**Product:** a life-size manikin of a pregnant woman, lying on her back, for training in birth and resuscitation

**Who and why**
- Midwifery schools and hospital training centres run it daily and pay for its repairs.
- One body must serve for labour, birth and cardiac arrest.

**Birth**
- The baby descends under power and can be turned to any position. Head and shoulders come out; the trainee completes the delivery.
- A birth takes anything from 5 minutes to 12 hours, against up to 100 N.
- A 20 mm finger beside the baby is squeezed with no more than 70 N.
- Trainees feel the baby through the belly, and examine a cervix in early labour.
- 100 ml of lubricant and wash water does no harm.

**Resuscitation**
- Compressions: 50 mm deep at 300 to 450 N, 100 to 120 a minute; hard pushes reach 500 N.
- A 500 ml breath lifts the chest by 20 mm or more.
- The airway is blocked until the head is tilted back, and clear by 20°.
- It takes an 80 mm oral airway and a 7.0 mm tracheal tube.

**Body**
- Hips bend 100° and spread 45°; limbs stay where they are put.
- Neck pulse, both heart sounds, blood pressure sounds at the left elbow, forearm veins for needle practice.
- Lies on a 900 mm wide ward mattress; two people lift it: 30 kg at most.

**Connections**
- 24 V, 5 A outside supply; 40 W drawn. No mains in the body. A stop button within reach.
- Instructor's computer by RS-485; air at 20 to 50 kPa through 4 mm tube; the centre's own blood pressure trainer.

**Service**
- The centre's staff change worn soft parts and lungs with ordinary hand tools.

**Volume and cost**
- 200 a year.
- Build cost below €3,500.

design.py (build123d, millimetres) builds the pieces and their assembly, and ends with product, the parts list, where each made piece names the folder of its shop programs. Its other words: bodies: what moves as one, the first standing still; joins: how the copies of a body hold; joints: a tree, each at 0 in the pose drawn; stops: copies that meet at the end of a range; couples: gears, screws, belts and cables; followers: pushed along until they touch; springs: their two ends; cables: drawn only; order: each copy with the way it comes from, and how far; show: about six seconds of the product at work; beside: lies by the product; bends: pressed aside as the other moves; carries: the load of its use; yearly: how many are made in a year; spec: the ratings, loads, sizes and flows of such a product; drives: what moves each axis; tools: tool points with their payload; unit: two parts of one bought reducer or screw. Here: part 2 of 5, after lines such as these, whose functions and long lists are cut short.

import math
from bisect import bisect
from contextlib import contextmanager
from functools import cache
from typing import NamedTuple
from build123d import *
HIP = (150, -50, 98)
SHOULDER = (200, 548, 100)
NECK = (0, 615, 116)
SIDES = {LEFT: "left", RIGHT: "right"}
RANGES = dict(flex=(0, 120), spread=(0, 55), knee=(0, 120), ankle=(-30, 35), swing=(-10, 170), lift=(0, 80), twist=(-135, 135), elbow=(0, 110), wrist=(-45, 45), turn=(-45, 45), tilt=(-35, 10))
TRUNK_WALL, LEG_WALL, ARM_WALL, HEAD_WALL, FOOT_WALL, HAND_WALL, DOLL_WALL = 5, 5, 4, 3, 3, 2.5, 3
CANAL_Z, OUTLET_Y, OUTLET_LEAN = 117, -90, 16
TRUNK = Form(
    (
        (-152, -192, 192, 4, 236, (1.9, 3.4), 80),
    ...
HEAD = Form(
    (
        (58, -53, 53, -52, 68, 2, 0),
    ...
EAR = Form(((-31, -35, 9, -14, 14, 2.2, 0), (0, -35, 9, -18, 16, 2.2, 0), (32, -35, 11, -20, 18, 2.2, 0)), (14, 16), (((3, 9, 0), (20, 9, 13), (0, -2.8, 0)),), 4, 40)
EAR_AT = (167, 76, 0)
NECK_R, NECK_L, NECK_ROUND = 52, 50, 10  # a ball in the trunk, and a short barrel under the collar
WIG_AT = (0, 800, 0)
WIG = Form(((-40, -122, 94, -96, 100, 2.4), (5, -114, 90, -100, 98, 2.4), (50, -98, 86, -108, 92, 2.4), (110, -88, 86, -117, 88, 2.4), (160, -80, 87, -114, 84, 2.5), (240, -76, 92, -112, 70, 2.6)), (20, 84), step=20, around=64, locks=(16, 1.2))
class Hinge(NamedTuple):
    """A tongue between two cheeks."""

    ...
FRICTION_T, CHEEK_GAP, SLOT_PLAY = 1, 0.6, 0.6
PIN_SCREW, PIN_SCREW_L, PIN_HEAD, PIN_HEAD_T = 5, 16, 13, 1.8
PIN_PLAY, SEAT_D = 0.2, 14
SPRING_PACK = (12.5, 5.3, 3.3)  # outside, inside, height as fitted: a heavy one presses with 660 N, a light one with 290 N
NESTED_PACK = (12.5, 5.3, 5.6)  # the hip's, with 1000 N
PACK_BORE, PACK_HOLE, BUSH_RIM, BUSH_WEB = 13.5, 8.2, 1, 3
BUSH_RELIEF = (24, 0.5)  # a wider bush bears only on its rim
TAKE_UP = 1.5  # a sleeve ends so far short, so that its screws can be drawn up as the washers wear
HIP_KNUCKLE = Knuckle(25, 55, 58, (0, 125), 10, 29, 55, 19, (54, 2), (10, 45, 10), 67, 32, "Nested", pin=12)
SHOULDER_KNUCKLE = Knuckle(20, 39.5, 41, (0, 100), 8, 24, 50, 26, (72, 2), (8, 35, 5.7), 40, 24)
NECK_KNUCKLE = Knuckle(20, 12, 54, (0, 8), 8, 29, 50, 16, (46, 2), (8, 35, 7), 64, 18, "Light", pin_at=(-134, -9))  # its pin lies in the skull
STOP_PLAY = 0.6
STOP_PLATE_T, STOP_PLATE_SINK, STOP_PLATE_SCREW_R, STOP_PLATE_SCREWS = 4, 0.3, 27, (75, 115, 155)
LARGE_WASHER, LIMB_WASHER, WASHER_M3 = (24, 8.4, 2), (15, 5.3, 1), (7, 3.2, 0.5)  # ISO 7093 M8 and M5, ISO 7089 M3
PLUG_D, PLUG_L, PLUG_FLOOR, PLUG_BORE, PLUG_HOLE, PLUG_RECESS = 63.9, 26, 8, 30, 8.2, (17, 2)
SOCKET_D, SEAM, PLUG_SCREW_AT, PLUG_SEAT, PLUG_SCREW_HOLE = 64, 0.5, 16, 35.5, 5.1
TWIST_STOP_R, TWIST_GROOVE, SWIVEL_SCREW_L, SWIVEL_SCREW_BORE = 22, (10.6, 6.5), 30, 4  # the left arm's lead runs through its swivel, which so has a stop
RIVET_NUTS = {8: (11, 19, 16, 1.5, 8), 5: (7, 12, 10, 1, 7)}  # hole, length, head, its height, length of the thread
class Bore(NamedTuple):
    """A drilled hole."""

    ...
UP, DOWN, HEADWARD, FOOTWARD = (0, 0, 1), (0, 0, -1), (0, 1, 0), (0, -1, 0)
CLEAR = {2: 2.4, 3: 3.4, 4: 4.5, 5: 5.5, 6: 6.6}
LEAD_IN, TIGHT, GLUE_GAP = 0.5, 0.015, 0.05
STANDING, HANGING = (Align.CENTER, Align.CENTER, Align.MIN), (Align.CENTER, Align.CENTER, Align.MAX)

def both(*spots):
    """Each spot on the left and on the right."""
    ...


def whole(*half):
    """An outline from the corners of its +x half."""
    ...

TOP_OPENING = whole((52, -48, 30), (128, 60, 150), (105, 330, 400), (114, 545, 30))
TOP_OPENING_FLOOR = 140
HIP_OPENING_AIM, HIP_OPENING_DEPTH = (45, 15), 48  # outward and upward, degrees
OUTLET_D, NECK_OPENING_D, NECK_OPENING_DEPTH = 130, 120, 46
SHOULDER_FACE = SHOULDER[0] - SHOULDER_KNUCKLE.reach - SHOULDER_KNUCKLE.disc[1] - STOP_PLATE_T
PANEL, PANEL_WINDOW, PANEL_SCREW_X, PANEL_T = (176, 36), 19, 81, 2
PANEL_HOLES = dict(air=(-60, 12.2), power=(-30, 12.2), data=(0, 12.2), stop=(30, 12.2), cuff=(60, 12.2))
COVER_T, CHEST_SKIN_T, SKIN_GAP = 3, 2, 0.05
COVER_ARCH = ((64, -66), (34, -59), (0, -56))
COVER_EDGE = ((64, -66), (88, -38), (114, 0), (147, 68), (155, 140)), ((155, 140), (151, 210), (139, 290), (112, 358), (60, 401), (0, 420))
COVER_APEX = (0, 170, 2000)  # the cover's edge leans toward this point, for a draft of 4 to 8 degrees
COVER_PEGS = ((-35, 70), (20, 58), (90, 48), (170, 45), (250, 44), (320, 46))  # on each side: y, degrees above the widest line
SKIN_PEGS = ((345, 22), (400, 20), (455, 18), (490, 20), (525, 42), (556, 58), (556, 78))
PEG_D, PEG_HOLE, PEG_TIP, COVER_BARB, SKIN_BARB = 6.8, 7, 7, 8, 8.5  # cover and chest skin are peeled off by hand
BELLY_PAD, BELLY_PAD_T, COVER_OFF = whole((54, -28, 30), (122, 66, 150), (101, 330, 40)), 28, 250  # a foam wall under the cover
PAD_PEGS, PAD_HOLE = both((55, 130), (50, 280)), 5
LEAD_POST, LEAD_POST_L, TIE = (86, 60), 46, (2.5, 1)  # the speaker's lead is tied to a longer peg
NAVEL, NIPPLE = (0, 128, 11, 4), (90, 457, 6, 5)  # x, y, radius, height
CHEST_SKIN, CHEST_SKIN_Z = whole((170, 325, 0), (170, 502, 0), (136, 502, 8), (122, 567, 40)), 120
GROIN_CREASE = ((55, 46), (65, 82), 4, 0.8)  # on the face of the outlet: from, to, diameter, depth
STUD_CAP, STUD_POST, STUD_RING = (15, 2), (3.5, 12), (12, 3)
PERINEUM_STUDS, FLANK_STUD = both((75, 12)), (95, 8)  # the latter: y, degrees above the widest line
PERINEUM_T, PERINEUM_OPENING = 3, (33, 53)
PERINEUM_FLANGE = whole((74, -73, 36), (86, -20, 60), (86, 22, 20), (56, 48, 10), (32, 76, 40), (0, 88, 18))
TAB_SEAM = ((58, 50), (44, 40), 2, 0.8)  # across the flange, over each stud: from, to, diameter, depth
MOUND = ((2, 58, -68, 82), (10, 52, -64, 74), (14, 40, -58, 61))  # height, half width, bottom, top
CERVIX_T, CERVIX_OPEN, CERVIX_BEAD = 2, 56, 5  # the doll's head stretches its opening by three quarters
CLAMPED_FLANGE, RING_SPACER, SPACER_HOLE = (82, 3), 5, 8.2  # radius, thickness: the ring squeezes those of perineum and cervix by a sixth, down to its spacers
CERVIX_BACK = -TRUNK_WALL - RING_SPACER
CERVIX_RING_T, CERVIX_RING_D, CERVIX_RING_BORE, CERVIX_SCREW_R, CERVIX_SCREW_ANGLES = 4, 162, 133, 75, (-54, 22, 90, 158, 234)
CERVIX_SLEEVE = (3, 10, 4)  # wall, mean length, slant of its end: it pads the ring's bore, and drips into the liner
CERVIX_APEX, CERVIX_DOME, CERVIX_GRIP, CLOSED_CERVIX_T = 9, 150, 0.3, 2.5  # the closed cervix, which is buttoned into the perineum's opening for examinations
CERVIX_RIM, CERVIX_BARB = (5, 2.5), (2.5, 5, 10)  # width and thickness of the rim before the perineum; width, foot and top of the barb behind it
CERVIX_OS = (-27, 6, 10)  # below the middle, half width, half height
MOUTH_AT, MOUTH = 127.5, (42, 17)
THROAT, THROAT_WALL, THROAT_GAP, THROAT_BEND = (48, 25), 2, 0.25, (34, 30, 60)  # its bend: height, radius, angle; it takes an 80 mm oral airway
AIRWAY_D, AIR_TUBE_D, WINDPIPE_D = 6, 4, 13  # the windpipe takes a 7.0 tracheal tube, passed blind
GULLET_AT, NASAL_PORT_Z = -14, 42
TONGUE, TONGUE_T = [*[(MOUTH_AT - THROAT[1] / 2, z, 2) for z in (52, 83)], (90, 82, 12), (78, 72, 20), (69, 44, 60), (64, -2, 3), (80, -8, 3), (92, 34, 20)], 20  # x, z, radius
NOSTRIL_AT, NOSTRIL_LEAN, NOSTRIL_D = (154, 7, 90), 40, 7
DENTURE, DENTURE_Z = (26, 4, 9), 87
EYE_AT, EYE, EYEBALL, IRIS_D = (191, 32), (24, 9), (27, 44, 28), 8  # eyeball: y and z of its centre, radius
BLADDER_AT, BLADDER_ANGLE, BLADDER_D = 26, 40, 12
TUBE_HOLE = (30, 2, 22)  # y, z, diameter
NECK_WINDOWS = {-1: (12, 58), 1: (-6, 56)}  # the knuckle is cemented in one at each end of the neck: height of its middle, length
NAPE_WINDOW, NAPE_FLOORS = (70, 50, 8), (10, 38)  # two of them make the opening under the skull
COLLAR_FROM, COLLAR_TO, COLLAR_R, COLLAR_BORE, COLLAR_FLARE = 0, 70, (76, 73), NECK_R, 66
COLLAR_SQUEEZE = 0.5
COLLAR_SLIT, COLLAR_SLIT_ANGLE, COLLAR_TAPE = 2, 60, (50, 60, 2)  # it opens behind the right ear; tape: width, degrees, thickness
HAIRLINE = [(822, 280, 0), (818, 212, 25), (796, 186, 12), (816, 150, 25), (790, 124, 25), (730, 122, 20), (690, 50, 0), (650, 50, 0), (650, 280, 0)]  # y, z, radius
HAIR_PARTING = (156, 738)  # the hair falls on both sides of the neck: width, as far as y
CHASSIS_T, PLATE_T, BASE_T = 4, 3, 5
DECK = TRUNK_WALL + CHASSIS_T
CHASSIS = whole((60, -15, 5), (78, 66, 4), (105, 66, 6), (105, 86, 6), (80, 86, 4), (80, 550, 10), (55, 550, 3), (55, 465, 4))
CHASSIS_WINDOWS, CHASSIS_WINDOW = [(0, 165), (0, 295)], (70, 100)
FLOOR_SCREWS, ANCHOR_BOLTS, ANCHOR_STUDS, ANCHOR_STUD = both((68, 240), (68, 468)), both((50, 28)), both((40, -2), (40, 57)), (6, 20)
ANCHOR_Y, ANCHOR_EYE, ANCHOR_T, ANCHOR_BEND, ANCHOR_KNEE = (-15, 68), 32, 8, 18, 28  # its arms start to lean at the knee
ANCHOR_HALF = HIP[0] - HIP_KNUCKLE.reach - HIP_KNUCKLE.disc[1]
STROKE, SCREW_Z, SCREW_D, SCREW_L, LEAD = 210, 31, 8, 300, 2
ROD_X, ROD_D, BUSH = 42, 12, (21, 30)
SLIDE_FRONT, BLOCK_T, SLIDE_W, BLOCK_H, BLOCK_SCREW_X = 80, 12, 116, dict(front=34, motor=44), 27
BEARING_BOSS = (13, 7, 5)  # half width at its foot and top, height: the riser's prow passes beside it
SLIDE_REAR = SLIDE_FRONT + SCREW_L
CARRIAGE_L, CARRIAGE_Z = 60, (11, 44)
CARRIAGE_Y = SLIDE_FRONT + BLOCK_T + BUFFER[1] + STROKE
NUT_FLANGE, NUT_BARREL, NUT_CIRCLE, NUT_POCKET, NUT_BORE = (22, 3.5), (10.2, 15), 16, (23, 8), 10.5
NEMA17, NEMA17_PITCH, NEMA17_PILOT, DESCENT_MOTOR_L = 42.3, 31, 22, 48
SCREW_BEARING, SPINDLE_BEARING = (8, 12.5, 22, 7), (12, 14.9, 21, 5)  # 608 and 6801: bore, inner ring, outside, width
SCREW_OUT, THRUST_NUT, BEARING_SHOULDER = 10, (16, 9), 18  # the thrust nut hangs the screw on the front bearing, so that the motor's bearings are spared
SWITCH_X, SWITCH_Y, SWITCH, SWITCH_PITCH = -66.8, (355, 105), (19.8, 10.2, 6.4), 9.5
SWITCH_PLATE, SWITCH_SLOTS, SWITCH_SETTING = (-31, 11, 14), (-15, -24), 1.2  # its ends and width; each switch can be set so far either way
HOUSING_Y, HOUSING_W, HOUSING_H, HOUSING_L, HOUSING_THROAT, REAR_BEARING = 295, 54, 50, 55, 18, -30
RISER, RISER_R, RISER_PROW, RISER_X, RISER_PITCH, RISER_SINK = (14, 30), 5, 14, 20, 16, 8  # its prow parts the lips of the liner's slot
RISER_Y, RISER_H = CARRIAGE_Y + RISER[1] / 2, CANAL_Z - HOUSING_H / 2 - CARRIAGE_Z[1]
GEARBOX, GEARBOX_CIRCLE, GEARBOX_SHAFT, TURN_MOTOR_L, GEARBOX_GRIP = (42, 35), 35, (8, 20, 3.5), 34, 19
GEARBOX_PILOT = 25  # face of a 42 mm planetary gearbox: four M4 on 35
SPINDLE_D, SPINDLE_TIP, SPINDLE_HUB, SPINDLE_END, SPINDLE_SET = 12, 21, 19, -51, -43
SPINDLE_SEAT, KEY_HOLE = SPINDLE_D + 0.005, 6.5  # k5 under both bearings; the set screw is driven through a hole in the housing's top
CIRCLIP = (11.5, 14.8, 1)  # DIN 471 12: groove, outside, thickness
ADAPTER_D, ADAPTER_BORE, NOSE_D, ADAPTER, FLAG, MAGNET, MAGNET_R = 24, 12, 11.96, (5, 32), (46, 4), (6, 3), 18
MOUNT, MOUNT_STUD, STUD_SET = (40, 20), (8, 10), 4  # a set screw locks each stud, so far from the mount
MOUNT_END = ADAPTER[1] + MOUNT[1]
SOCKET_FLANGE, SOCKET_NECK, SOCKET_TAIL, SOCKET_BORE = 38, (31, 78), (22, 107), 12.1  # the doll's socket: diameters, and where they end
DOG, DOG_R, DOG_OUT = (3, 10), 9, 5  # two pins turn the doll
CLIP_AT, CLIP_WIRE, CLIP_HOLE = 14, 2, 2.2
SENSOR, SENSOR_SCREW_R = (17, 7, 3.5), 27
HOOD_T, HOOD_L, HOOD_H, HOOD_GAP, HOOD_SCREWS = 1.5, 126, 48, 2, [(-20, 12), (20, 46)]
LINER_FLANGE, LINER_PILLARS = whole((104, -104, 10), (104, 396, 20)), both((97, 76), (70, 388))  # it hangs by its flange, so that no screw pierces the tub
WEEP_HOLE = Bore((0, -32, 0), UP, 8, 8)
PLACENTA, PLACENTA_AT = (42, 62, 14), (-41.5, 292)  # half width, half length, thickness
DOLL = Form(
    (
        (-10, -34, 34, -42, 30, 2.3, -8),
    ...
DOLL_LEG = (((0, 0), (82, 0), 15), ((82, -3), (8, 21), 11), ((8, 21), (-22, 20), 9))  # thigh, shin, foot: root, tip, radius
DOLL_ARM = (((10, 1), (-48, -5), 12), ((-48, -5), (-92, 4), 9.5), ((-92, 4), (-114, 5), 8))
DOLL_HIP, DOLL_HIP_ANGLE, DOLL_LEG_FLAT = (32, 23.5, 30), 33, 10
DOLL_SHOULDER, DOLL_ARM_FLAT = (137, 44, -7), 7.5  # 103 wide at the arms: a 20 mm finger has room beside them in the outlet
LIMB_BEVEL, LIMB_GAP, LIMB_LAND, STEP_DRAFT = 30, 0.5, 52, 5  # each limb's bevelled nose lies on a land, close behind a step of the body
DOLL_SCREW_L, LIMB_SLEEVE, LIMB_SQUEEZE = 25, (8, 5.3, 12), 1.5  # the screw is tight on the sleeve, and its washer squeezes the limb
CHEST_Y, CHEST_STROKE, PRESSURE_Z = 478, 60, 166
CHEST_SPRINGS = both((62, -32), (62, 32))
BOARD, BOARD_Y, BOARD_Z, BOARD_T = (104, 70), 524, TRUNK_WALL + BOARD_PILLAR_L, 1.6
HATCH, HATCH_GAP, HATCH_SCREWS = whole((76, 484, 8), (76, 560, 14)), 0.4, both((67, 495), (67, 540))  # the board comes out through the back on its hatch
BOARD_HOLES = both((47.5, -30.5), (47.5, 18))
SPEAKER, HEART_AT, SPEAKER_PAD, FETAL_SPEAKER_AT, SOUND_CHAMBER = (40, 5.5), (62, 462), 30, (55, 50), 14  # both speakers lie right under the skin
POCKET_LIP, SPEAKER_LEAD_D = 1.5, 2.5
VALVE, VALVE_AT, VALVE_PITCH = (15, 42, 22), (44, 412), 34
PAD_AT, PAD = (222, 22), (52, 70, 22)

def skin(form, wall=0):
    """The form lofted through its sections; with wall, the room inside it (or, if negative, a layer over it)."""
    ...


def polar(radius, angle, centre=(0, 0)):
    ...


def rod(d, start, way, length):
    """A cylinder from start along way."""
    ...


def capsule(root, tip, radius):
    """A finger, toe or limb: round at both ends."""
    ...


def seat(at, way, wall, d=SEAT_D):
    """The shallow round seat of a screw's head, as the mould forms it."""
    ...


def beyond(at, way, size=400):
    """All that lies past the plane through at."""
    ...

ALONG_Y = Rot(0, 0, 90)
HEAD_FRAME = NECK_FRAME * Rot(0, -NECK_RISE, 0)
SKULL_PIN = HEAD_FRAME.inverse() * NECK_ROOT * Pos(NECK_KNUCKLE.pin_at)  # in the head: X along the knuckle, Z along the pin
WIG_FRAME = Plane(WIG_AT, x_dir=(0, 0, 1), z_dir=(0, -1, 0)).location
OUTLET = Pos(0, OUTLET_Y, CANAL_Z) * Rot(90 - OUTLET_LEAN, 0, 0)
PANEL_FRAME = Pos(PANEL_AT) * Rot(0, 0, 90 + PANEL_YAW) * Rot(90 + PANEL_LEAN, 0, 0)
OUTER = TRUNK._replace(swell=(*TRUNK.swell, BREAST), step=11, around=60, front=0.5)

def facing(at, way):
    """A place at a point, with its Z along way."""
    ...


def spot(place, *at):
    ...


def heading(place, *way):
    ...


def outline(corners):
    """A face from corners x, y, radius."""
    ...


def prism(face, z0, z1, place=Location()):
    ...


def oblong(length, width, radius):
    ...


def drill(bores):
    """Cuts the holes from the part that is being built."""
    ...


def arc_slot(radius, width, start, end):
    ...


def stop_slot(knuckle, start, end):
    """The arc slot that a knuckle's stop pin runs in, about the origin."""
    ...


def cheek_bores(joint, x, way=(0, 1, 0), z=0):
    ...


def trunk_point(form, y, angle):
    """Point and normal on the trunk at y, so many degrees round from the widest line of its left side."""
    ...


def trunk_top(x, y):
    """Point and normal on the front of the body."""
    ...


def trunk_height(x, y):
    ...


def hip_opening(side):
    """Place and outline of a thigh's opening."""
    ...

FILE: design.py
STOP_PLATE_SPOTS = [polar(STOP_PLATE_SCREW_R, angle) for angle in STOP_PLATE_SCREWS]


def shoulder_face(side):
    """On the flat of a shoulder: X toward the head, Z outward."""
    return Plane((side * SHOULDER_FACE, *SHOULDER[1:]), x_dir=HEADWARD, z_dir=(side, 0, 0)).location


def on_trunk(*spots):
    """Point and normal of each spot, on both sides."""
    return [pair for at in spots for pair in zip(*(both(tuple(v)) for v in trunk_point(TRUNK, *at)))]


FLANK_STUDS = [facing(at, way) for at, way in on_trunk(FLANK_STUD)]
CERVIX_SCREWS = [polar(CERVIX_SCREW_R, angle) for angle in CERVIX_SCREW_ANGLES]
TRUNK_BORES = [
    *[Bore(spot(OUTLET, x, y, 0), heading(OUTLET, *DOWN), CLEAR[4], 8, sink=9) for x, y in CERVIX_SCREWS],
    *[Bore((x, y, 0), UP, CLEAR[6], 8, sink=13.5) for x, y in FLOOR_SCREWS + ANCHOR_BOLTS],
    WEEP_HOLE,
    *[Bore((side * SHOULDER_FACE, *SHOULDER[1:]), (-side, 0, 0), SHOULDER_KNUCKLE.stud + 0.2, 8) for side in SIDES],
    *[Bore(spot(shoulder_face(side), x, side * y, 0), (-side, 0, 0), 4.1, 8) for side in SIDES for x, y in STOP_PLATE_SPOTS],
    *[Bore(spot(OUTLET, x, y, 0), heading(OUTLET, *DOWN), STUD_POST[0], 8) for x, y in PERINEUM_STUDS],
    *[Bore(spot(place, 0, 0, 0.5), heading(place, *DOWN), STUD_POST[0], 8) for place in FLANK_STUDS],
    *[Bore(spot(PANEL_FRAME, side * PANEL_SCREW_X, 0, 0), heading(PANEL_FRAME, *DOWN), CLEAR[4], 8) for side in SIDES],
    *[Bore(spot(PANEL_FRAME, x, 0, 0), heading(PANEL_FRAME, *DOWN), PANEL_WINDOW, 9) for x, _ in PANEL_HOLES.values()],
    *[Bore(tuple(Vector(at) + Vector(way)), tuple(-Vector(way)), PEG_HOLE, 9) for at, way in on_trunk(*SKIN_PEGS)],
    *[Bore((x, y, z + 6), DOWN, PEG_HOLE, 22) for (x, y, z), _ in on_trunk(*COVER_PEGS)],
]


def trunk_body(wall=0):
    with BuildPart() as land:
        for rise, run in ((0, 1 + wall / 4), (14, 31 + wall / 4)):
            with BuildSketch(Plane.XY.offset(rise - wall)), Locations((0, PANEL[1] / 2 + run)):
                Rectangle(PANEL[0] + 2 * run, 2 * PANEL[1] + run, align=(Align.CENTER, Align.MAX))
        loft(ruled=True)
    with BuildPart() as body:
        add(ALONG_Y * skin(TRUNK, wall))
        add(beyond((0, 250, wall), DOWN, 1000), mode=Mode.SUBTRACT)
        add(beyond(spot(OUTLET, 0, 0, -wall), heading(OUTLET, *UP), 600), mode=Mode.SUBTRACT)
        add([beyond((side * (SHOULDER_FACE - wall), *SHOULDER[1:]), (side, 0, 0), 160) for side in SIDES], mode=Mode.SUBTRACT)
        add(PANEL_FRAME * land.part, mode=Mode.SUBTRACT)
        start, end, d, depth = GROIN_CREASE
        add([OUTLET * capsule((*a, d / 2 - depth), (*b, d / 2 - depth), d / 2 + wall) for a, b in zip(both(start), both(end))], mode=Mode.SUBTRACT)
    return body.part


def make_trunk():
    openings = [
        prism(outline(TOP_OPENING), TOP_OPENING_FLOOR, 300),
        *[prism(face, -HIP_OPENING_DEPTH, 100, place) for place, face in map(hip_opening, SIDES)],
        rod(OUTLET_D, spot(OUTLET, 0, 0, 2), heading(OUTLET, *DOWN), 14),
        rod(NECK_OPENING_D, (0, NECK[1] + 5, NECK[2]), FOOTWARD, NECK_OPENING_DEPTH + 5),
        prism(outline(HATCH), -2, TRUNK_WALL + 3),
    ]
    with BuildPart() as trunk:
        add(trunk_body())
        add(openings, mode=Mode.SUBTRACT)
        add(trunk_body(TRUNK_WALL), mode=Mode.SUBTRACT)
        drill(TRUNK_BORES)
    return trunk.part


def cover_outline(grow=0, edge=COVER_EDGE, arch=COVER_ARCH):
    with BuildSketch() as plan:
        with BuildLine():
            for side in SIDES:
                for points, ways in zip(edge, (((0.65 * side, 0.75), (0, 1)), ((0, 1), (-side, 0)))):
                    Spline(*[(side * x, y) for x, y in points], tangents=ways)
            Spline(*whole(*arch))
        make_face()
    return Pos(0, grow, 0) * plan.face()


def cover_section(z):
    """The cover's drafted edge, carried on from the trunk's skin to height z."""
    apex = Vector(COVER_APEX)

    def leaned(points):
        rays = [Vector(x, y, trunk_height(x, y)) - apex for x, y in points]
        return [tuple(apex + ray * (z - apex.Z) / ray.Z)[:2] for ray in rays]

    return Pos(0, 0, z) * cover_outline(0, [leaned(points) for points in COVER_EDGE], leaned(COVER_ARCH))


def cover_bounds():
    """All that lies within the cover's edge."""
    return Solid.make_loft([cover_section(z).outer_wire() for z in (CANAL_Z, 300)], ruled=True)


def peg(at, normal, way, barb, length=0):
    """A peg under a skin; its barb catches behind the trunk's wall, or at the length given."""
    lean = math.radians(Vector(normal).get_angle(Vector(way)))
    grip = (length or (TRUNK_WALL + 0.3) / math.cos(lean)) + barb / 2 * math.tan(lean)
    with BuildPart() as part:
        turned((0, PEG_D), (PEG_D, PEG_D), (PEG_D, -grip), (barb, -grip), (barb, -grip - 1), (PEG_D - 2, -grip - PEG_TIP), (0, -grip - PEG_TIP))
    return (facing(at, way) * Rot(0, 0, 37) * part.part - beyond(Vector(at) + Vector(normal), normal, 60)).solid()


def skin_pegs():
    return [peg(at, normal, normal, SKIN_BARB) for at, normal in on_trunk(*SKIN_PEGS)]


FETAL_SPEAKER = Pos(*FETAL_SPEAKER_AT, trunk_height(*FETAL_SPEAKER_AT) - SOUND_CHAMBER - SPEAKER[1])
LEAD_TIE = Pos(*LEAD_POST, trunk_height(*LEAD_POST) - LEAD_POST_L)


def cover_fittings():
    """The pegs under the cover, and the pocket that seals the fetal heart's speaker to it."""
    d, high = SPEAKER
    with BuildPart() as pocket:
        turned((d - 2 * POCKET_LIP, high - 4.5), (d + 4, high - 4.5), (d + 5, 50), (d - 5, 50), (d - 3, high), (d, high), (d, high - 1.1), (d - 2 * POCKET_LIP, high - 1.8))
    pegs = [peg(at, normal, UP, COVER_BARB) for at, normal in on_trunk(*COVER_PEGS)]
    pegs += [peg(*trunk_top(*at), UP, COVER_BARB, BELLY_PAD_T) for at in PAD_PEGS] + [peg(*trunk_top(*LEAD_POST), UP, COVER_BARB, LEAD_POST_L)]
    return [*pegs, ((FETAL_SPEAKER * pocket.part) & (ALONG_Y * skin(OUTER, -COVER_T / 2))).solid()]


def pimple(x, y, radius, height, layer):
    """A navel or nipple: the crown of a ball, over the layer."""
    ball = (radius**2 + height**2) / (2 * height)
    return Pos(x, y, trunk_height(x, y) + height - ball) * Rot(20, 80, 30) * Solid.make_sphere(ball + layer)


def cover_layer(layer):
    """The belly, with so thick a layer on it."""
    return (ALONG_Y * skin(OUTER, -layer)).fuse(pimple(*NAVEL, layer))


def chest_layer(layer):
    return (ALONG_Y * skin(OUTER, -layer)).fuse(*(pimple(*nipple, layer) for nipple in both(NIPPLE)))


def chest_outline():
    return (outline(CHEST_SKIN) - cover_outline(1)).face()


def make_belly_cover():
    with BuildPart() as cover:
        add(cover_layer(SKIN_GAP + COVER_T))
        add(cover_bounds(), mode=Mode.INTERSECT)
        add(cover_layer(SKIN_GAP), mode=Mode.SUBTRACT)
        add(cover_fittings())
    return cover.part


def belly_pad_outline():
    with BuildSketch() as plan:
        add(outline(BELLY_PAD))
        with Locations(*PAD_PEGS, LEAD_POST):
            Circle(PAD_HOLE / 2, mode=Mode.SUBTRACT)
        with Locations(FETAL_SPEAKER_AT):
            Circle(SPEAKER[0] / 2 + 2.5, mode=Mode.SUBTRACT)
    return plan.face()


def belly(drop=0):
    return Pos(0, 0, -drop) * ALONG_Y * skin(OUTER)


def make_belly_pad():
    """The wall of belly and womb: it keeps the cover's dome under the hands, and the lifted doll is felt through it."""
    with BuildPart() as pad:
        add(belly())
        add(prism(belly_pad_outline(), CANAL_Z, 300), mode=Mode.INTERSECT)
        add(belly(BELLY_PAD_T), mode=Mode.SUBTRACT)
    return pad.part


def make_chest_skin():
    with BuildPart() as chest:
        add(chest_layer(SKIN_GAP + CHEST_SKIN_T))
        add(prism(chest_outline(), CHEST_SKIN_Z, 300), mode=Mode.INTERSECT)
        add(chest_layer(SKIN_GAP), mode=Mode.SUBTRACT)
        add(skin_pegs())
    return chest.part


def mound(wall=0):
    """The raised middle of the perineum, or the room under it."""
    sections = []
    for z, half, bottom, top in MOUND:
        half, bottom, top = half - wall, bottom + wall, top - wall
        points = whole((0, bottom), (0.75 * half, 0.75 * bottom), (half, -10), (0.62 * half, 0.62 * top), (0, top))
        sections.append(Wire([Edge.make_spline([Vector(x, y, z - wall) for x, y in points], periodic=True, parameters=list(range(len(points) + 1)))]))
    return Solid.make_loft(sections)


def birth_canal():
    """The room inside the perineum."""
    bore = OUTLET_D - 2 * PERINEUM_T
    return (mound(PERINEUM_T) & rod(bore, (0, 0, 0), UP, 20)) + rod(bore, (0, 0, 0), DOWN, 20)


def flange_cuts():
    """The holes of a clamped flange for the ring's spacers, and its notches for the sockets of the press studs."""
    x, y = PERINEUM_STUDS[0]
    with BuildSketch() as cuts:
        with Locations(*both((x + 10, y))):
            SlotCenterToCenter(20, STUD_RING[0] + 0.5)
        with Locations(*CERVIX_SCREWS):
            Circle(SPACER_HOLE / 2)
    return [prism(face, CERVIX_BACK, -TRUNK_WALL) for face in cuts.faces()]


def make_perineum():
    """Its inner flange is folded through the outlet, buttoned over the spacers, and clamped with the cervix."""
    (flange, thick), (start, end, d, depth) = CLAMPED_FLANGE, TAB_SEAM
    with BuildPart() as perineum:
        extrude(outline(PERINEUM_FLANGE), PERINEUM_T)
        add([Pos(0, 0, PERINEUM_T + d / 2 - depth) * capsule((*a, 0), (*b, 0), d / 2) for a, b in zip(both(start), both(end))], mode=Mode.SUBTRACT)
        add(mound())
        turned((0, 0), (OUTLET_D, 0), (OUTLET_D, -TRUNK_WALL), (2 * flange, -TRUNK_WALL), (2 * flange, -TRUNK_WALL - thick), (0, -TRUNK_WALL - thick))
        add([birth_canal(), *flange_cuts()], mode=Mode.SUBTRACT)
        with BuildSketch():
            Ellipse(*PERINEUM_OPENING)
            with Locations(*PERINEUM_STUDS):
                Circle(STUD_POST[0] / 2)
        extrude(amount=20, mode=Mode.SUBTRACT)
    return perineum.part


def make_cervix():
    """The cervix of the birth: a diaphragm with a beaded opening on the doll's axis, and a sleeve through the ring."""
    (flange, thick), (wall, length, slant), bead = CLAMPED_FLANGE, CERVIX_SLEEVE, CERVIX_OPEN + CERVIX_BEAD
    with BuildPart() as cervix:
        add(Pos(0, 0, CERVIX_BACK - 2 * length) * ring(CERVIX_RING_BORE, CERVIX_RING_BORE - 2 * wall, 2 * length))
        add(beyond((0, 0, CERVIX_BACK - length), (0, *polar(1, slant - 90))), mode=Mode.SUBTRACT)
        turned((bead, CERVIX_BACK), (2 * flange, CERVIX_BACK), (2 * flange, CERVIX_BACK + thick), (OUTLET_D, CERVIX_BACK + thick), (OUTLET_D, CERVIX_BACK + CERVIX_T), (bead, CERVIX_BACK + CERVIX_T))
        with Locations((0, 0, CERVIX_BACK + CERVIX_T / 2)):
            Torus(bead / 2, CERVIX_BEAD / 2)
        add(flange_cuts(), mode=Mode.SUBTRACT)
    return cervix.part


def opening_edge(z, grow=0):
    """The perineum's opening as the closed cervix stretches it, so much wider."""
    return Face(Wire([Edge.make_ellipse(*(half + CERVIX_GRIP + grow for half in PERINEUM_OPENING), Plane.XY.offset(z))]))


def cervix_cup(wall=0):
    """The closed cervix as a solid; with a wall, the room in front of it."""
    with BuildPart() as cup:
        extrude(opening_edge(MOUND[-1][0] + CERVIX_RIM[1], -wall), 25, dir=DOWN)
        with Locations((0, 0, CERVIX_APEX - CERVIX_DOME)):
            Sphere(CERVIX_DOME - CLOSED_CERVIX_T + wall, rotation=(0, 90, 0), mode=Mode.SUBTRACT)
    return cup.part


def make_closed_cervix():
    """Its rim bears the examining finger's push, and its barb the pull. It is peeled out by the rim before a birth."""
    (rim, thick), (barb, foot, top) = CERVIX_RIM, CERVIX_BARB
    with BuildPart() as cervix:
        extrude(opening_edge(MOUND[-1][0], rim), thick, dir=UP)
        fillet(cervix.edges().group_by(Axis.Z)[-1], thick - 0.5)
        loft([opening_edge(foot, -1), opening_edge(top - 1, barb), opening_edge(top, barb)], ruled=True)
        add(cervix_cup())
        add(cervix_cup(CLOSED_CERVIX_T), mode=Mode.SUBTRACT)
        with BuildSketch(), Locations((0, CERVIX_OS[0])):
            Ellipse(*CERVIX_OS[1:])
        extrude(amount=20, mode=Mode.SUBTRACT)
    return cervix.part


# Head

BLADDERS = [Pos(BLADDER_AT, 0, 0) * Rot(side * BLADDER_ANGLE, 0, 0) * Pos(0, 0, COLLAR_BORE) for side in SIDES]
NECK_TUBE_SPOTS = [Vector(-math.sqrt(NECK_R**2 - TUBE_HOLE[0] ** 2), side * TUBE_HOLE[0], TUBE_HOLE[1]) for side in SIDES]
NECK_BORES = [
    *[Bore(spot(place, 0, 0, 0.5), heading(place, *DOWN), BLADDER_D, 8) for place in BLADDERS],
    *[Bore(tuple(at + at.normalized()), tuple(-at.normalized()), TUBE_HOLE[2], 8) for at in NECK_TUBE_SPOTS],
    *[Bore((NECK_L, at.Y, at.Z), (-1, 0, 0), TUBE_HOLE[2], 8) for at in NECK_TUBE_SPOTS],
]
NOSTRILS = [Pos(NOSTRIL_AT[0], side * NOSTRIL_AT[1], NOSTRIL_AT[2]) * Rot(0, -NOSTRIL_LEAN, 0) for side in SIDES]
HEAD_BORES = [
    *cheek_bores(NECK_KNUCKLE, SKULL_PIN.position.X, z=SKULL_PIN.position.Z),
    *[Bore(spot(place, 0, 0, 2), heading(place, *DOWN), AIR_TUBE_D, 12, sink=NOSTRIL_D + 4) for place in NOSTRILS],
]


def lozenge(width, height, x=0, y=0):
    """A mouth's or eye's opening, lying across the face."""
    with BuildSketch() as sketch:
        with Locations((x, y)):
            SlotOverall(width, height, rotation=90)
    return sketch.face()


def face_openings():
    return [lozenge(*MOUTH, MOUTH_AT), *[lozenge(*EYE, EYE_AT[0], side * EYE_AT[1]) for side in SIDES]]


def head_body(wall=0):
    ear = Pos(EAR_AT) * skin(EAR, 0.9 * wall)
    with BuildPart() as body:
        add(skin(HEAD, wall))
        add([ear, ear.mirror(Plane.XZ)])
    return body.part


def nape_windows():
    """Place, outline and floor of each. Its far edge lies on the knuckle at one end of the head's tilt."""
    width, length, radius = NAPE_WINDOW
    places = [SKULL_PIN * Rot(0, 0, edge + tilt) * Rot(0, 90, 0) for edge, tilt in zip(NECK_KNUCKLE.edges, RANGES["tilt"])]
    return [(place, Pos(0, way * (NECK_KNUCKLE.radius - length / 2)) * oblong(width, length, radius), floor) for place, way, floor in zip(places, (-1, 1), NAPE_FLOORS)]


def make_head():
    with BuildPart() as head:
        add(head_body())
        add([prism(face, 55, 120) for face in face_openings()], mode=Mode.SUBTRACT)
        add(Part() + [prism(face, floor, 100, place) for place, face, floor in nape_windows()], mode=Mode.SUBTRACT)
        add(head_body(HEAD_WALL), mode=Mode.SUBTRACT)
        drill(HEAD_BORES)
    return head.part


def neck_body(wall=0):
    radius, length = NECK_R - wall, NECK_L - wall
    with BuildPart() as body:
        with BuildSketch():
            with BuildLine():
                RadiusArc((-radius, 0), (0, radius), radius)
                FilletPolyline((0, radius), (length, radius), (length, 0), radius=NECK_ROUND - wall)
                Line((length, 0), (-radius, 0))
            make_face()
        revolve(axis=Axis.X)
    return body.part


def neck_window(way):
    """Place and outline of the window for the knuckle at one end of the neck."""
    middle, length = NECK_WINDOWS[way]
    return Plane((0, 0, 0), x_dir=UP, z_dir=(way, 0, 0)).location, Pos(middle, 0) * oblong(length, NECK_KNUCKLE.thick + 2 * GLUE_GAP, 3.5)


def make_neck():
    with BuildPart() as neck:
        add(neck_body())
        add(neck_body(HEAD_WALL), mode=Mode.SUBTRACT)
        add([prism(face, 20, 60, place) for place, face in map(neck_window, NECK_WINDOWS)], mode=Mode.SUBTRACT)
        drill(NECK_BORES)
    return neck.part


THROAT_TURN = Pos(MOUTH_AT - THROAT_BEND[1], 0, THROAT_BEND[0])
THROAT_END = THROAT_TURN * Rot(0, THROAT_BEND[2], 0) * Pos(THROAT_BEND[1], 0, 0)
MOUTH_PORTS = {  # place, with Z inward, and diameter; the last two lead to the nostrils
    "windpipe": (THROAT_END, WINDPIPE_D),
    "gullet": (THROAT_END * Pos(0, GULLET_AT), AIRWAY_D),
    **{SIDES[side]: (Pos(MOUTH_AT + THROAT[1] / 2, side * NOSTRIL_AT[1], NASAL_PORT_Z) * Rot(0, -90, 0), AIR_TUBE_D) for side in SIDES},
}
MOUTH_BORES = [Bore(spot(place, 0, 0, 0), heading(place, *UP), d, THROAT_WALL + 2) for place, d in MOUTH_PORTS.values()]


def mouth_body(wall=0):
    section = Pos(0, 0, THROAT_BEND[0]) * lozenge(THROAT[0] - 2 * wall, THROAT[1] - 2 * wall, MOUTH_AT)
    with BuildPart() as body:
        extrude(section, 70, dir=UP)
        add(Pos(0, 0, -wall - THROAT_GAP) * skin(HEAD, HEAD_WALL), mode=Mode.INTERSECT)
        revolve(section, Axis(THROAT_TURN.position, (0, 1, 0)), THROAT_BEND[2] + 5)
        add(beyond(spot(THROAT_END, 0, 0, wall), heading(THROAT_END, *DOWN)), mode=Mode.SUBTRACT)
    return body.part


def make_mouth():
    """The throat, cemented behind the lips. It is smooth inside, and is flushed through with the windpipe off the lungs' valve."""
    with BuildPart() as mouth:
        add(mouth_body())
        add(mouth_body(THROAT_WALL), mode=Mode.SUBTRACT)
        add(prism(face_openings()[0], 55, 120), mode=Mode.SUBTRACT)
        drill(MOUTH_BORES)
    return mouth.part


def make_tongue():
    with BuildPart() as pad:
        extrude(outline(TONGUE), TONGUE_T)
    return pad.part


def make_denture():
    width, thick, high = DENTURE
    with BuildPart() as denture:
        Box(thick, width, high, align=(Align.MAX, Align.CENTER, Align.MAX))
        fillet(denture.edges().group_by(Axis.X)[0], 1)
        with Locations((-thick / 2, 0, 0)), GridLocations(0, width / 6, 1, 5):
            Box(2 * thick, 0.4, 1, mode=Mode.SUBTRACT)
    return denture.part


def make_eye(iris=False):  # only the cap of the ball that shows between the lids
    """About the middle of its opening; the ball's centre lies toward -Y."""
    y, z, radius = EYEBALL
    with BuildPart() as eye:
        add(prism(lozenge(EYE[0] - 0.1, EYE[1] - 0.1), z + 15, 100))
        with Locations((0, y - EYE_AT[1], z)):
            Sphere(radius, rotation=(0, 90, 0), mode=Mode.INTERSECT)
        add(rod(IRIS_D, (0, -1, z + 22), UP, 20), mode=Mode.INTERSECT if iris else Mode.SUBTRACT)
    return eye.part


def make_wig():  # limp hair, drawn as the solid that it fills
    over = NECK_KNUCKLE.seat + PIN_HEAD_T + 0.5
    with BuildPart() as wig:
        add(WIG_FRAME * skin(WIG))
        add(beyond(WIG_AT, DOWN), mode=Mode.SUBTRACT)
        add(prism(outline(HAIRLINE), -200, 200, Plane.YZ.location), mode=Mode.SUBTRACT)
        add(prism(oblong(HAIR_PARTING[0], 2 * HAIR_PARTING[1], 20), -1, 200), mode=Mode.SUBTRACT)
        add(HEAD_FRAME * skin(HEAD, -SKIN_GAP), mode=Mode.SUBTRACT)
        add(HEAD_FRAME * SKULL_PIN * rod(NECK_KNUCKLE.bush + 1, (0, 0, -over), UP, 2 * over), mode=Mode.SUBTRACT)
    return wig.part


def make_collar():
    """A wrap: with its tape undone it comes off, and bares the pulse."""
    with BuildPart() as collar:
        with BuildSketch(Plane.XZ):
            add(outline([(COLLAR_BORE - COLLAR_SQUEEZE, COLLAR_FROM, 3), (COLLAR_R[0], COLLAR_FROM, 6), (COLLAR_R[1], COLLAR_TO, 3), (COLLAR_FLARE, COLLAR_TO, 3), (COLLAR_BORE - COLLAR_SQUEEZE, COLLAR_TO - 22, 20)]))
        revolve(axis=Axis.Z)
        Box(2 * COLLAR_R[0], COLLAR_SLIT, 4 * COLLAR_TO, align=(Align.MIN, Align.CENTER, Align.CENTER), mode=Mode.SUBTRACT)
    return collar.part


def make_collar_tape():
    width, angle, thick = COLLAR_TAPE
    middle, taper = (COLLAR_FROM + COLLAR_TO) / 2, (COLLAR_R[1] - COLLAR_R[0]) / (COLLAR_TO - COLLAR_FROM)
    corners = [(sum(COLLAR_R) / 2 + taper * z + out, middle + z, 0) for z, out in ((-width / 2, 0), (-width / 2, thick), (width / 2, thick), (width / 2, 0))]
    with BuildPart() as tape:
        revolve(Rot(0, 0, -angle / 2) * (Plane.XZ * outline(corners)), Axis.Z, angle)
    return tape.part

# Doll

DOLL_LEGS = [Pos(DOLL_HIP[0], side * DOLL_HIP[1], DOLL_HIP[2]) * Rot(-side * DOLL_HIP_ANGLE, 0, 0) for side in SIDES]
DOLL_ARMS = [Pos(DOLL_SHOULDER[0], side * DOLL_SHOULDER[1], DOLL_SHOULDER[2]) * Rot(-side * 90, 0, 0) for side in SIDES]
DOLL_SEATS = [place * Pos(0, 0, -flat - RIVET_NUTS[PIN_SCREW][3]) for places, flat in ((DOLL_LEGS, DOLL_LEG_FLAT), (DOLL_ARMS, DOLL_ARM_FLAT)) for place in places]
DOLL_BORES = [
    Bore((0, 0, 0), (1, 0, 0), SOCKET_NECK[0] + 2 * GLUE_GAP, 6),
    *[Bore(spot(place, 0, 0, 0), heading(place, *DOWN), RIVET_NUTS[PIN_SCREW][0], 9) for place in DOLL_SEATS],
]


def limb_nose(links):
    """How far a limb reaches past its screw, toward the crown."""
    return max(end[0] + radius for *ends, radius in links for end in ends)


def limb_land(links, flat, wall):
    """The room over the land that a limb's nose lies on."""
    x, z = limb_nose(links) + LIMB_GAP + wall, -flat - RIVET_NUTS[PIN_SCREW][3] - wall
    top = polar(4 * flat, 90 - STEP_DRAFT, (x, z))
    return prism(outline([(x - LIMB_LAND, z, 0), (x, z, 2 + wall), (*top, 0), (x - LIMB_LAND, top[1], 0)]), -45, 45, Plane.XZ.location)


def doll_body(wall=0):
    with BuildPart() as body:
        add(skin(DOLL, wall))
        add(beyond((wall, 0, 0), (-1, 0, 0)), mode=Mode.SUBTRACT)
        for leg, arm in zip(DOLL_LEGS, DOLL_ARMS):
            add([leg * limb_land(DOLL_LEG, DOLL_LEG_FLAT, wall), arm * limb_land(DOLL_ARM, DOLL_ARM_FLAT, wall)], mode=Mode.SUBTRACT)
        add([seat(spot(place, 0, 0, 0), heading(place, *UP), wall) for place in DOLL_SEATS[:2]], mode=Mode.SUBTRACT)
    return body.part


def make_doll():
    with BuildPart() as doll:
        add(doll_body())
        add(doll_body(DOLL_WALL), mode=Mode.SUBTRACT)
        drill(DOLL_BORES)
    return doll.part


def doll_limb(links, flat, side):
    """Solid and soft. Its nose is bevelled and its screw sunk, so that nothing catches the cervix."""
    up, forward = polar(1, LIMB_BEVEL)
    with BuildPart() as limb:
        for root, tip, radius in links:
            add(capsule((*root, 0), (*tip, 0), radius))
        Box(400, 400, 2 * flat, mode=Mode.INTERSECT)
        add(beyond((limb_nose(links) + 1, 0, 0), (forward, 0, side * up)), mode=Mode.SUBTRACT)
        drill([Bore((0, 0, flat), DOWN, LIMB_SLEEVE[0], 2 * flat), Bore((0, 0, side * (LIMB_SLEEVE[2] + LIMB_SQUEEZE - flat)), (0, 0, side), LIMB_WASHER[0] + 0.5, flat)])
    return limb.part


def make_doll_leg(side):
    return doll_limb(DOLL_LEG, DOLL_LEG_FLAT, side)


def make_doll_arm(side):
    return doll_limb(DOLL_ARM, DOLL_ARM_FLAT, side)


def make_placenta():
    """It lies loose in the liner, and is drawn out by its cord."""
    with BuildPart() as placenta:
        with BuildSketch():
            Ellipse(*PLACENTA[:2])
        extrude(amount=PLACENTA[2])
        fillet(placenta.edges().group_by(Axis.Z)[-1], PLACENTA[2] - 3)
    return placenta.part


def make_suture_pad():
    with BuildPart() as pad:
        extrude(oblong(*PAD[:2], 20), PAD[2], taper=8)
        fillet(pad.edges().group_by(Axis.Z)[-1], 12)
    return pad.part


# Joint hardware


def turned(*profile):
    """Adds a body of revolution about Z, from points diameter, z."""
    revolve(Plane.XZ * outline([(d / 2, z, 0) for d, z in profile]), Axis.Z)


def ring(outside, inside, thick):
    with BuildPart() as part:
        Cylinder(outside / 2, thick, align=STANDING)
        Hole(inside / 2)
    return part.part


def bush_web(joint):
    """A bush for a thick pin has a web, on which its springs stand."""
    return BUSH_WEB if joint.pin > PACK_HOLE else 0


def spring_pack(joint):
    return NESTED_PACK if joint.springs == "Nested" else SPRING_PACK


def sleeve_length(joint):
    return 2 * (joint.seat - spring_pack(joint)[2] - bush_web(joint) - TAKE_UP)


def sleeve_bores(joint):
    return [Bore((0, 0, side * sleeve_length(joint) / 2), (0, 0, -side), PIN_SCREW, PIN_SCREW_L + 2, PIN_SCREW_L - 1) for side in SIDES]


def make_sleeve(joint):
    """A joint's pin, tapped at both ends."""
    with BuildPart() as sleeve:
        Cylinder(joint.pin / 2, sleeve_length(joint))
        chamfer(sleeve.edges().filter_by(GeomType.CIRCLE), LEAD_IN)
        drill(sleeve_bores(joint))
    return sleeve.part


def cheek_bush_length(joint):
    return joint.seat + BUSH_RIM - joint.tongue - FRICTION_T


def cheek_bush_bores(joint):
    length, pocket, web = cheek_bush_length(joint), BUSH_RIM + spring_pack(joint)[2], bush_web(joint)
    bores = [Bore((0, 0, length), DOWN, PACK_BORE, pocket), Bore((0, 0, length), DOWN, PACK_HOLE, pocket + web + 2 if web else length + 4)]
    return bores + ([Bore((0, 0, 0), UP, *BUSH_RELIEF), Bore((0, 0, 0), UP, joint.pin + PIN_PLAY, length - pocket - web)] if web else [])


def tongue_bush_bores(hinge):
    return [Bore((0, 0, 2 * hinge.tongue), DOWN, hinge.pin + PIN_PLAY, 2 * hinge.tongue + 4)]


def plain_bush(joint, length, bores):
    with BuildPart() as part:
        Cylinder(joint.bush / 2 - GLUE_GAP, length, align=STANDING)
        chamfer(part.edges().filter_by(GeomType.CIRCLE), LEAD_IN)
        drill(bores)
    return part.part


def make_cheek_bush(joint):
    """Cemented into a hollow cheek; it leads the springs' force straight to the friction washer."""
    return plain_bush(joint, cheek_bush_length(joint), cheek_bush_bores(joint))


def make_tongue_bush(hinge):
    """Cemented through a hollow tongue, so that its walls don't bear the clamp."""
    return plain_bush(hinge, 2 * hinge.tongue, tongue_bush_bores(hinge))


def make_friction_washer(joint):
    return ring(2 * joint.cheek if isinstance(joint, Hinge) else joint.bush, joint.pin + PIN_PLAY, FRICTION_T)


def knuckle_outline(k):
    (low, high), hub, corner = k.edges, k.bush / 2, (k.reach, k.stop + k.stop_pin[0])
    run_out = 62 if k == HIP_KNUCKLE else 72  # where the edge from that corner meets the rim
    with BuildSketch() as plan:
        with BuildLine():
            first, last = polar(k.radius, low), polar(k.radius, high)
            heel, toe = polar(hub, low - 90), polar(hub, high + 90)
            ThreePointArc(first, polar(k.radius, (low + high) / 2), last)
            Polyline(last, polar(k.radius, high, toe), toe)
            ThreePointArc(toe, polar(-hub, (low + high) / 2), heel)
            Polyline(heel, polar(k.radius, low, heel), first)
        make_face()
        Polygon((k.reach, -hub), corner, polar(k.radius, run_out), (0, 0), (hub, -hub), align=None)
    return plan.face()


def neck_outline():
    """A tapered bar from the chest base to the pin in the skull."""
    k = NECK_KNUCKLE
    with BuildSketch() as plan:
        with BuildLine():
            heel, toe = (polar(k.radius, edge + turn, k.pin_at) for edge, turn in zip(k.edges, (-90, 90)))
            ThreePointArc(toe, polar(k.radius, 180, k.pin_at), heel)
            Polyline(heel, *[(k.reach, y + (k.reach - x) * math.tan(math.radians(edge))) for (x, y), edge in zip((heel, toe), k.edges)], toe)
        make_face()
    return plan.face()


def knuckle_bores(k):
    return [
        Bore((*k.pin_at, k.thick / 2), DOWN, k.pin + PIN_PLAY, k.thick + 1),
        Bore((k.reach, 0, 0), (-1, 0, 0), k.stud, k.stud_in + 6, k.stud_in + 3),
        Bore((k.reach, k.stop, 0), (-1, 0, 0), k.stop_pin[0] + GLUE_GAP, k.stop_pin[1] - k.stop_pin[2]),
    ]


def make_knuckle(k, face):
    with BuildPart() as knuckle:
        extrude(face, k.thick / 2, both=True)
        drill(knuckle_bores(k))
    return knuckle.part


def make_friction_disc(k):
    with BuildPart() as disc:
        Cylinder(k.disc[0] / 2, k.disc[1], align=STANDING)
        Hole(k.stud / 2 + 0.15)
        with Locations((k.stop, 0)):
            Hole((k.stop_pin[0] + STOP_PLAY) / 2)
    return disc.part


def stop_plate_flat(side):
    with BuildSketch() as flat:
        Circle(SHOULDER_KNUCKLE.disc[0] / 2)
        Circle(SHOULDER_KNUCKLE.stud / 2 + 0.15, mode=Mode.SUBTRACT)
        add(stop_slot(SHOULDER_KNUCKLE, *(-side * angle for angle in RANGES["swing"])), mode=Mode.SUBTRACT)
    return flat.face()


def stop_plate_bores(side):
    return [Bore((x, side * y, STOP_PLATE_T), DOWN, CLEAR[4], STOP_PLATE_T + 1, sink=9 + 2 * STOP_PLATE_SINK) for x, y in STOP_PLATE_SPOTS]


def make_stop_plate(side):
    """It takes the shoulder's stop pin, and spreads its load into the trunk's wall."""
    with BuildPart() as plate:
        extrude(stop_plate_flat(side), STOP_PLATE_T)
        drill(stop_plate_bores(side))
    return plate.part


PLUG_BORES = [Bore((0, side * PLUG_D / 2, PLUG_SCREW_AT), (0, -side, 0), PIN_SCREW, 18, 16) for side in SIDES]


def twist_groove():
    return arc_slot(TWIST_STOP_R, TWIST_GROOVE[0], *(90 - angle for angle in RANGES["twist"]))


def make_swivel_plug(stopped=False):
    recess, deep = PLUG_RECESS
    with BuildPart() as plug:
        turned((recess, 0), (PLUG_D, 0), (PLUG_D, PLUG_L - 1), (PLUG_D - 2, PLUG_L), (PLUG_BORE, PLUG_L), (PLUG_BORE, PLUG_FLOOR), (PLUG_HOLE, PLUG_FLOOR), (PLUG_HOLE, deep), (recess, deep))
        drill(PLUG_BORES)
        if stopped:
            add(prism(twist_groove(), 0, TWIST_GROOVE[1]), mode=Mode.SUBTRACT)
    return plug.part


# Chassis and brackets

BLOCK_SCREWS = both((BLOCK_SCREW_X, SLIDE_FRONT + BLOCK_T / 2), (BLOCK_SCREW_X, SLIDE_REAR - BLOCK_T / 2))
CHEST_PILLARS = [(x, CHEST_Y + y) for x, y in CHEST_SPRINGS]
BOARD_PILLARS = [(x, BOARD_Y + y) for x, y in BOARD_HOLES]
SWITCH_PLATE_SCREWS = [(SWITCH_X, y + way * x) for y, way in zip(SWITCH_Y, SIDES) for x in SWITCH_SLOTS]
SWITCH_SCREWS = [(SWITCH_X, y + side * SWITCH_PITCH / 2) for y in SWITCH_Y for side in SIDES]
VALVE_SCREWS = [(VALVE_AT[0], VALVE_AT[1] + side * VALVE_PITCH / 2) for side in SIDES]


def tapped_through(spots, d, thick):
    return [Bore((x, y, thick), DOWN, d, thick + 4, thick + 2) for x, y in spots]


CHASSIS_BORES = [
    *tapped_through(SWITCH_PLATE_SCREWS + VALVE_SCREWS, 3, CHASSIS_T),
    *[Bore((x, y, 0), UP, ANCHOR_STUD[0], CHASSIS_T + 1) for x, y in ANCHOR_STUDS],
    *[Bore((x, y, 0), UP, CLEAR[4], CHASSIS_T + 1, sink=9) for x, y in BLOCK_SCREWS + LINER_PILLARS + CHEST_PILLARS],
    *tapped_through(HATCH_SCREWS, 4, CHASSIS_T),
]
SWITCH_PLATE_BORES = tapped_through(both((SWITCH_PITCH / 2, 0)), 2, CHASSIS_T)
HATCH_BORES = [Bore((x, y, 0), UP, CLEAR[d], TRUNK_WALL + 1, sink=sink) for spots, d, sink in ((HATCH_SCREWS, 4, 9), (BOARD_PILLARS, 3, 6.8)) for x, y in spots]


def switch_plate_flat():
    start, end, width = SWITCH_PLATE
    with BuildSketch() as flat:
        with Locations(((start + end) / 2, 0)):
            RectangleRounded(end - start, width, 2)
        with Locations(*[(x, 0) for x in SWITCH_SLOTS]):
            SlotOverall(3 + 2 * SWITCH_SETTING, CLEAR[3], rotation=90, mode=Mode.SUBTRACT)
    return flat.face()


def make_switch_plate():
    with BuildPart() as plate:
        extrude(switch_plate_flat(), CHASSIS_T)
        drill(SWITCH_PLATE_BORES)
    return plate.part


def make_cervix_ring():
    """Its lower holes are open: with the nuts off it tips back and lifts out, and cervix and perineum are changed."""
    with BuildPart() as clamp:
        add(ring(CERVIX_RING_D, CERVIX_RING_BORE, CERVIX_RING_T))
        with Locations(*CERVIX_SCREWS):
            Hole(CLEAR[5] / 2)
        with Locations(*[(x, y) for x, y in CERVIX_SCREWS if y < 0]):
            Box(CLEAR[5], 20, CERVIX_RING_T, align=(Align.CENTER, Align.MAX, Align.MIN), mode=Mode.SUBTRACT)
    return clamp.part


def chassis_flat():
    with BuildSketch() as flat:
        add(outline(CHASSIS))
        with Locations(*CHASSIS_WINDOWS):
            RectangleRounded(*CHASSIS_WINDOW, 10, mode=Mode.SUBTRACT)
        with Locations(*ANCHOR_BOLTS, *FLOOR_SCREWS):
            Circle(CLEAR[6] / 2, mode=Mode.SUBTRACT)
    return flat.face()


def make_chassis():
    with BuildPart() as chassis:
        extrude(chassis_flat(), CHASSIS_T)
        drill(CHASSIS_BORES)
    return chassis.part


def hatch_flat():
    return Face(outline(HATCH).outer_wire().offset_2d(-HATCH_GAP))


def make_hatch():
    with BuildPart() as hatch:
        extrude(hatch_flat(), TRUNK_WALL, dir=UP)
        drill(HATCH_BORES)
    return hatch.part


def channel(half, high, thick, radius):
    """The section of a sheet bent up on both sides, standing on y = 0."""
    outer, inner = radius + thick, half - thick
    return outline([(half, 0, outer), (half, high, 0), (inner, high, 0), (inner, thick, radius), (-inner, thick, radius), (-inner, high, 0), (-half, high, 0), (-half, 0, outer)])


def anchor_arm():
    """One arm of the hip anchor: y, and height over the deck."""
    eye = (HIP[1], HIP[2] - DECK)
    with BuildSketch() as arm:
        with BuildLine():
            Polyline(polar(ANCHOR_EYE, 42, eye), (ANCHOR_Y[1], ANCHOR_KNEE), (ANCHOR_Y[0], ANCHOR_KNEE), polar(ANCHOR_EYE, 238, eye))
            ThreePointArc(*(polar(ANCHOR_EYE, angle, eye) for angle in (238, 150, 42)))
        make_face()
        with Locations(eye):
            Circle(HIP_KNUCKLE.stud / 2 + 0.15, mode=Mode.SUBTRACT)
            add(stop_slot(HIP_KNUCKLE, *(-angle for angle in RANGES["flex"])), mode=Mode.SUBTRACT)
    return arm.face()


def make_hip_anchor():
    with BuildPart() as anchor:
        add(prism(channel(ANCHOR_HALF, ANCHOR_KNEE, ANCHOR_T, ANCHOR_BEND), -ANCHOR_Y[1], -ANCHOR_Y[0], Plane.XZ.location))
        add([prism(anchor_arm(), x, x + ANCHOR_T, Plane.YZ.location) for x in (-ANCHOR_HALF, ANCHOR_HALF - ANCHOR_T)])
        with Locations(*ANCHOR_BOLTS, *ANCHOR_STUDS):
            Hole(CLEAR[6] / 2)
    return anchor.part


# Descent slide. Its pieces lie about the lead screw, with Y up and Z toward the feet.

BLOCK_FOOT = DECK - SCREW_Z
MOTOR_SCREWS = both((NEMA17_PITCH / 2, -NEMA17_PITCH / 2), (NEMA17_PITCH / 2, NEMA17_PITCH / 2))
MOTOR_SINK = 4
BLOCK_BORES = [
    *[Bore((x, 0, BLOCK_T), DOWN, ROD_D, BLOCK_T + 1, sink=ROD_D + 1, reamed=True) for x, in both((ROD_X,))],
    *[Bore((x, BLOCK_FOOT, BLOCK_T / 2), (0, 1, 0), 4, 13, 10) for x, in both((BLOCK_SCREW_X,))],
    *[Bore((side * SLIDE_W / 2, 0, BLOCK_T / 2), (-side, 0, 0), 4, 14, 12) for side in SIDES],
]
FRONT_BLOCK_BORES = [*BLOCK_BORES, Bore((0, 0, BLOCK_T), DOWN, BEARING_SHOULDER, BLOCK_T + 1), Bore((0, 0, BLOCK_T), DOWN, SCREW_BEARING[2] - TIGHT, SCREW_BEARING[3], sink=SCREW_BEARING[2] + 1, reamed=True)]
MOTOR_BLOCK_BORES = [
    *BLOCK_BORES,
    Bore((0, 0, BLOCK_T), DOWN, NEMA17_PILOT + 0.1, BLOCK_T + 1),  # NEMA 17 face
    *[Bore((x, y, BLOCK_T), DOWN, d, depth) for x, y in MOTOR_SCREWS for d, depth in ((CLEAR[3], BLOCK_T + 1), (6.5, MOTOR_SINK))],
]


def block_outline(end):
    top, (foot, crown, rise) = BLOCK_FOOT + BLOCK_H[end], BEARING_BOSS
    boss = [(foot, top, 9), (crown, top + rise, 6)] if end == "front" else []
    return outline(whole((SLIDE_W / 2, BLOCK_FOOT, 1), (SLIDE_W / 2, top, 6), *boss))


def make_end_block(end, bores):
    with BuildPart() as block:
        extrude(block_outline(end), BLOCK_T)
        drill(bores)
    return block.part


CARRIAGE = whole((SLIDE_W / 2, CARRIAGE_Z[0] - SCREW_Z, 0.5), (SLIDE_W / 2, CARRIAGE_Z[1] - SCREW_Z, 6))
NUT_SCREWS = [polar(NUT_CIRCLE / 2, 45 + 90 * k) for k in range(4)]
RISER_SCREWS = [(RISER_X, RISER_Y + side * RISER_PITCH / 2) for side in SIDES]
CARRIAGE_BORES = [
    *[Bore((x, 0, 0), DOWN, BUSH[0] + GLUE_GAP, CARRIAGE_L + 1, sink=BUSH[0] + 1, reamed=True) for x, in both((ROD_X,))],
    Bore((0, 0, 0), DOWN, NUT_BORE, CARRIAGE_L + 1),
    Bore((0, 0, 0), DOWN, *NUT_POCKET),
    *[Bore((x, y, -NUT_POCKET[1]), DOWN, 3, 11, 8) for x, y in NUT_SCREWS],
    *[Bore((x, CARRIAGE_Z[1] - SCREW_Z, CARRIAGE_Y - y), (0, -1, 0), 5, 16, 13) for x, y in RISER_SCREWS],
]


def make_carriage():
    with BuildPart() as carriage:
        extrude(outline(CARRIAGE), -CARRIAGE_L)
        drill(CARRIAGE_BORES)
    return carriage.part


# Rotation unit

RISER_PLAN = whole((0, -RISER[1] / 2 - RISER_PROW, 2.5), (RISER[0] / 2, -RISER_PITCH / 2 - 2, 15), (RISER[0] / 2, RISER[1] / 2, RISER_R))
RISER_BORES = [Bore((0, side * RISER_PITCH / 2, RISER_H), DOWN, CLEAR[5], RISER_H + 1) for side in SIDES]


def make_riser():
    with BuildPart() as riser:
        extrude(outline(RISER_PLAN), RISER_H)
        drill(RISER_BORES)
    return riser.part


GEARBOX_SCREWS = [polar(GEARBOX_CIRCLE / 2, 45 + 90 * k) for k in range(4)]
SENSOR_ANGLE = -45
HOUSING_BORES = [
    Bore((0, 0, 0), DOWN, HOUSING_THROAT, -REAR_BEARING),
    Bore((0, 0, 0), DOWN, SPINDLE_BEARING[2] - TIGHT, SPINDLE_BEARING[3], sink=SPINDLE_BEARING[2] + 0.8, reamed=True),
    Bore((0, 0, -HOUSING_L), UP, GEARBOX_PILOT + 0.1, HOUSING_L + REAR_BEARING, sink=GEARBOX_PILOT + 2 * LEAD_IN),
    Bore((0, 0, REAR_BEARING), UP, SPINDLE_BEARING[2] - TIGHT, SPINDLE_BEARING[3], reamed=True),
    *[Bore((x, y, 0), DOWN, 7.5, HOUSING_L - GEARBOX_GRIP) for x, y in GEARBOX_SCREWS],
    *[Bore((x, y, -HOUSING_L), UP, CLEAR[4], GEARBOX_GRIP + 1) for x, y in GEARBOX_SCREWS],
    Bore((*polar(SENSOR_SCREW_R, SENSOR_ANGLE), 0), DOWN, 2, 10, 8),
    *[Bore((x, HOUSING_H / 2, HOUSING_Y - y), (0, -1, 0), d, depth) for x, y in RISER_SCREWS for d, depth in ((CLEAR[5], HOUSING_H + 1), (9.5, RISER_SINK))],
    *[Bore((x, HOUSING_H / 2, -y), (0, -1, 0), 3, 9, 6) for x, y in HOOD_SCREWS],
    Bore((0, HOUSING_H / 2, SPINDLE_SET), (0, -1, 0), KEY_HOLE, (HOUSING_H - SPINDLE_HUB) / 2),
]


def make_spindle_housing():
    with BuildPart() as housing:
        extrude(oblong(HOUSING_W, HOUSING_H, 2), -HOUSING_L)
        drill(HOUSING_BORES)
    return housing.part


def clip_bore(d):
    return Bore((d / 2, 0, CLIP_AT), (-1, 0, 0), CLIP_HOLE, d + 1)


SPINDLE_SOCKET = 17  # depth of the bore for the gearbox's shaft
SPINDLE_BORES = [clip_bore(SPINDLE_D), Bore((0, SPINDLE_HUB / 2, SPINDLE_SET), (0, -1, 0), 4, 9, 7.5)]


def make_spindle():
    groove, _, clip = CIRCLIP
    shoulder = SPINDLE_BEARING[1] - 0.4
    with BuildPart() as spindle:
        turned(
            *[(0, SPINDLE_END), (SPINDLE_HUB, SPINDLE_END), (SPINDLE_HUB, REAR_BEARING - 1), (shoulder, REAR_BEARING - 1), (shoulder, REAR_BEARING), (SPINDLE_SEAT, REAR_BEARING)],
            *[(SPINDLE_SEAT, 0), (groove, 0), (groove, clip + 0.2), (NOSE_D, clip + 0.2), (NOSE_D, SPINDLE_TIP - 1), (NOSE_D - 2, SPINDLE_TIP), (0, SPINDLE_TIP)],
        )
        drill([Bore((0, 0, SPINDLE_END), UP, GEARBOX_SHAFT[0], SPINDLE_SOCKET), *SPINDLE_BORES])
    return spindle.part


DOGS = [(0, side * DOG_R) for side in SIDES]
STUD_THREADS = [Bore((0, 0, z), way, MOUNT_STUD[0], MOUNT_STUD[1] + 5.5, MOUNT_STUD[1] + 3) for z, way in ((ADAPTER[1], DOWN), (MOUNT_END, UP))]
STUD_SET_BORES = [Bore((ADAPTER_D / 2, 0, z), (-1, 0, 0), 4, 12, 10.5) for z in (ADAPTER[1] - STUD_SET, MOUNT_END + STUD_SET)]
NOSE_SOCKET = Bore((0, 0, ADAPTER[0]), UP, ADAPTER_BORE, SPINDLE_TIP + 1 - ADAPTER[0])
ADAPTER_BORES = [clip_bore(ADAPTER_D), STUD_SET_BORES[0], Bore((*polar(MAGNET_R, SENSOR_ANGLE), ADAPTER[0]), UP, MAGNET[0] + 2 * GLUE_GAP, FLAG[1] + 2)]
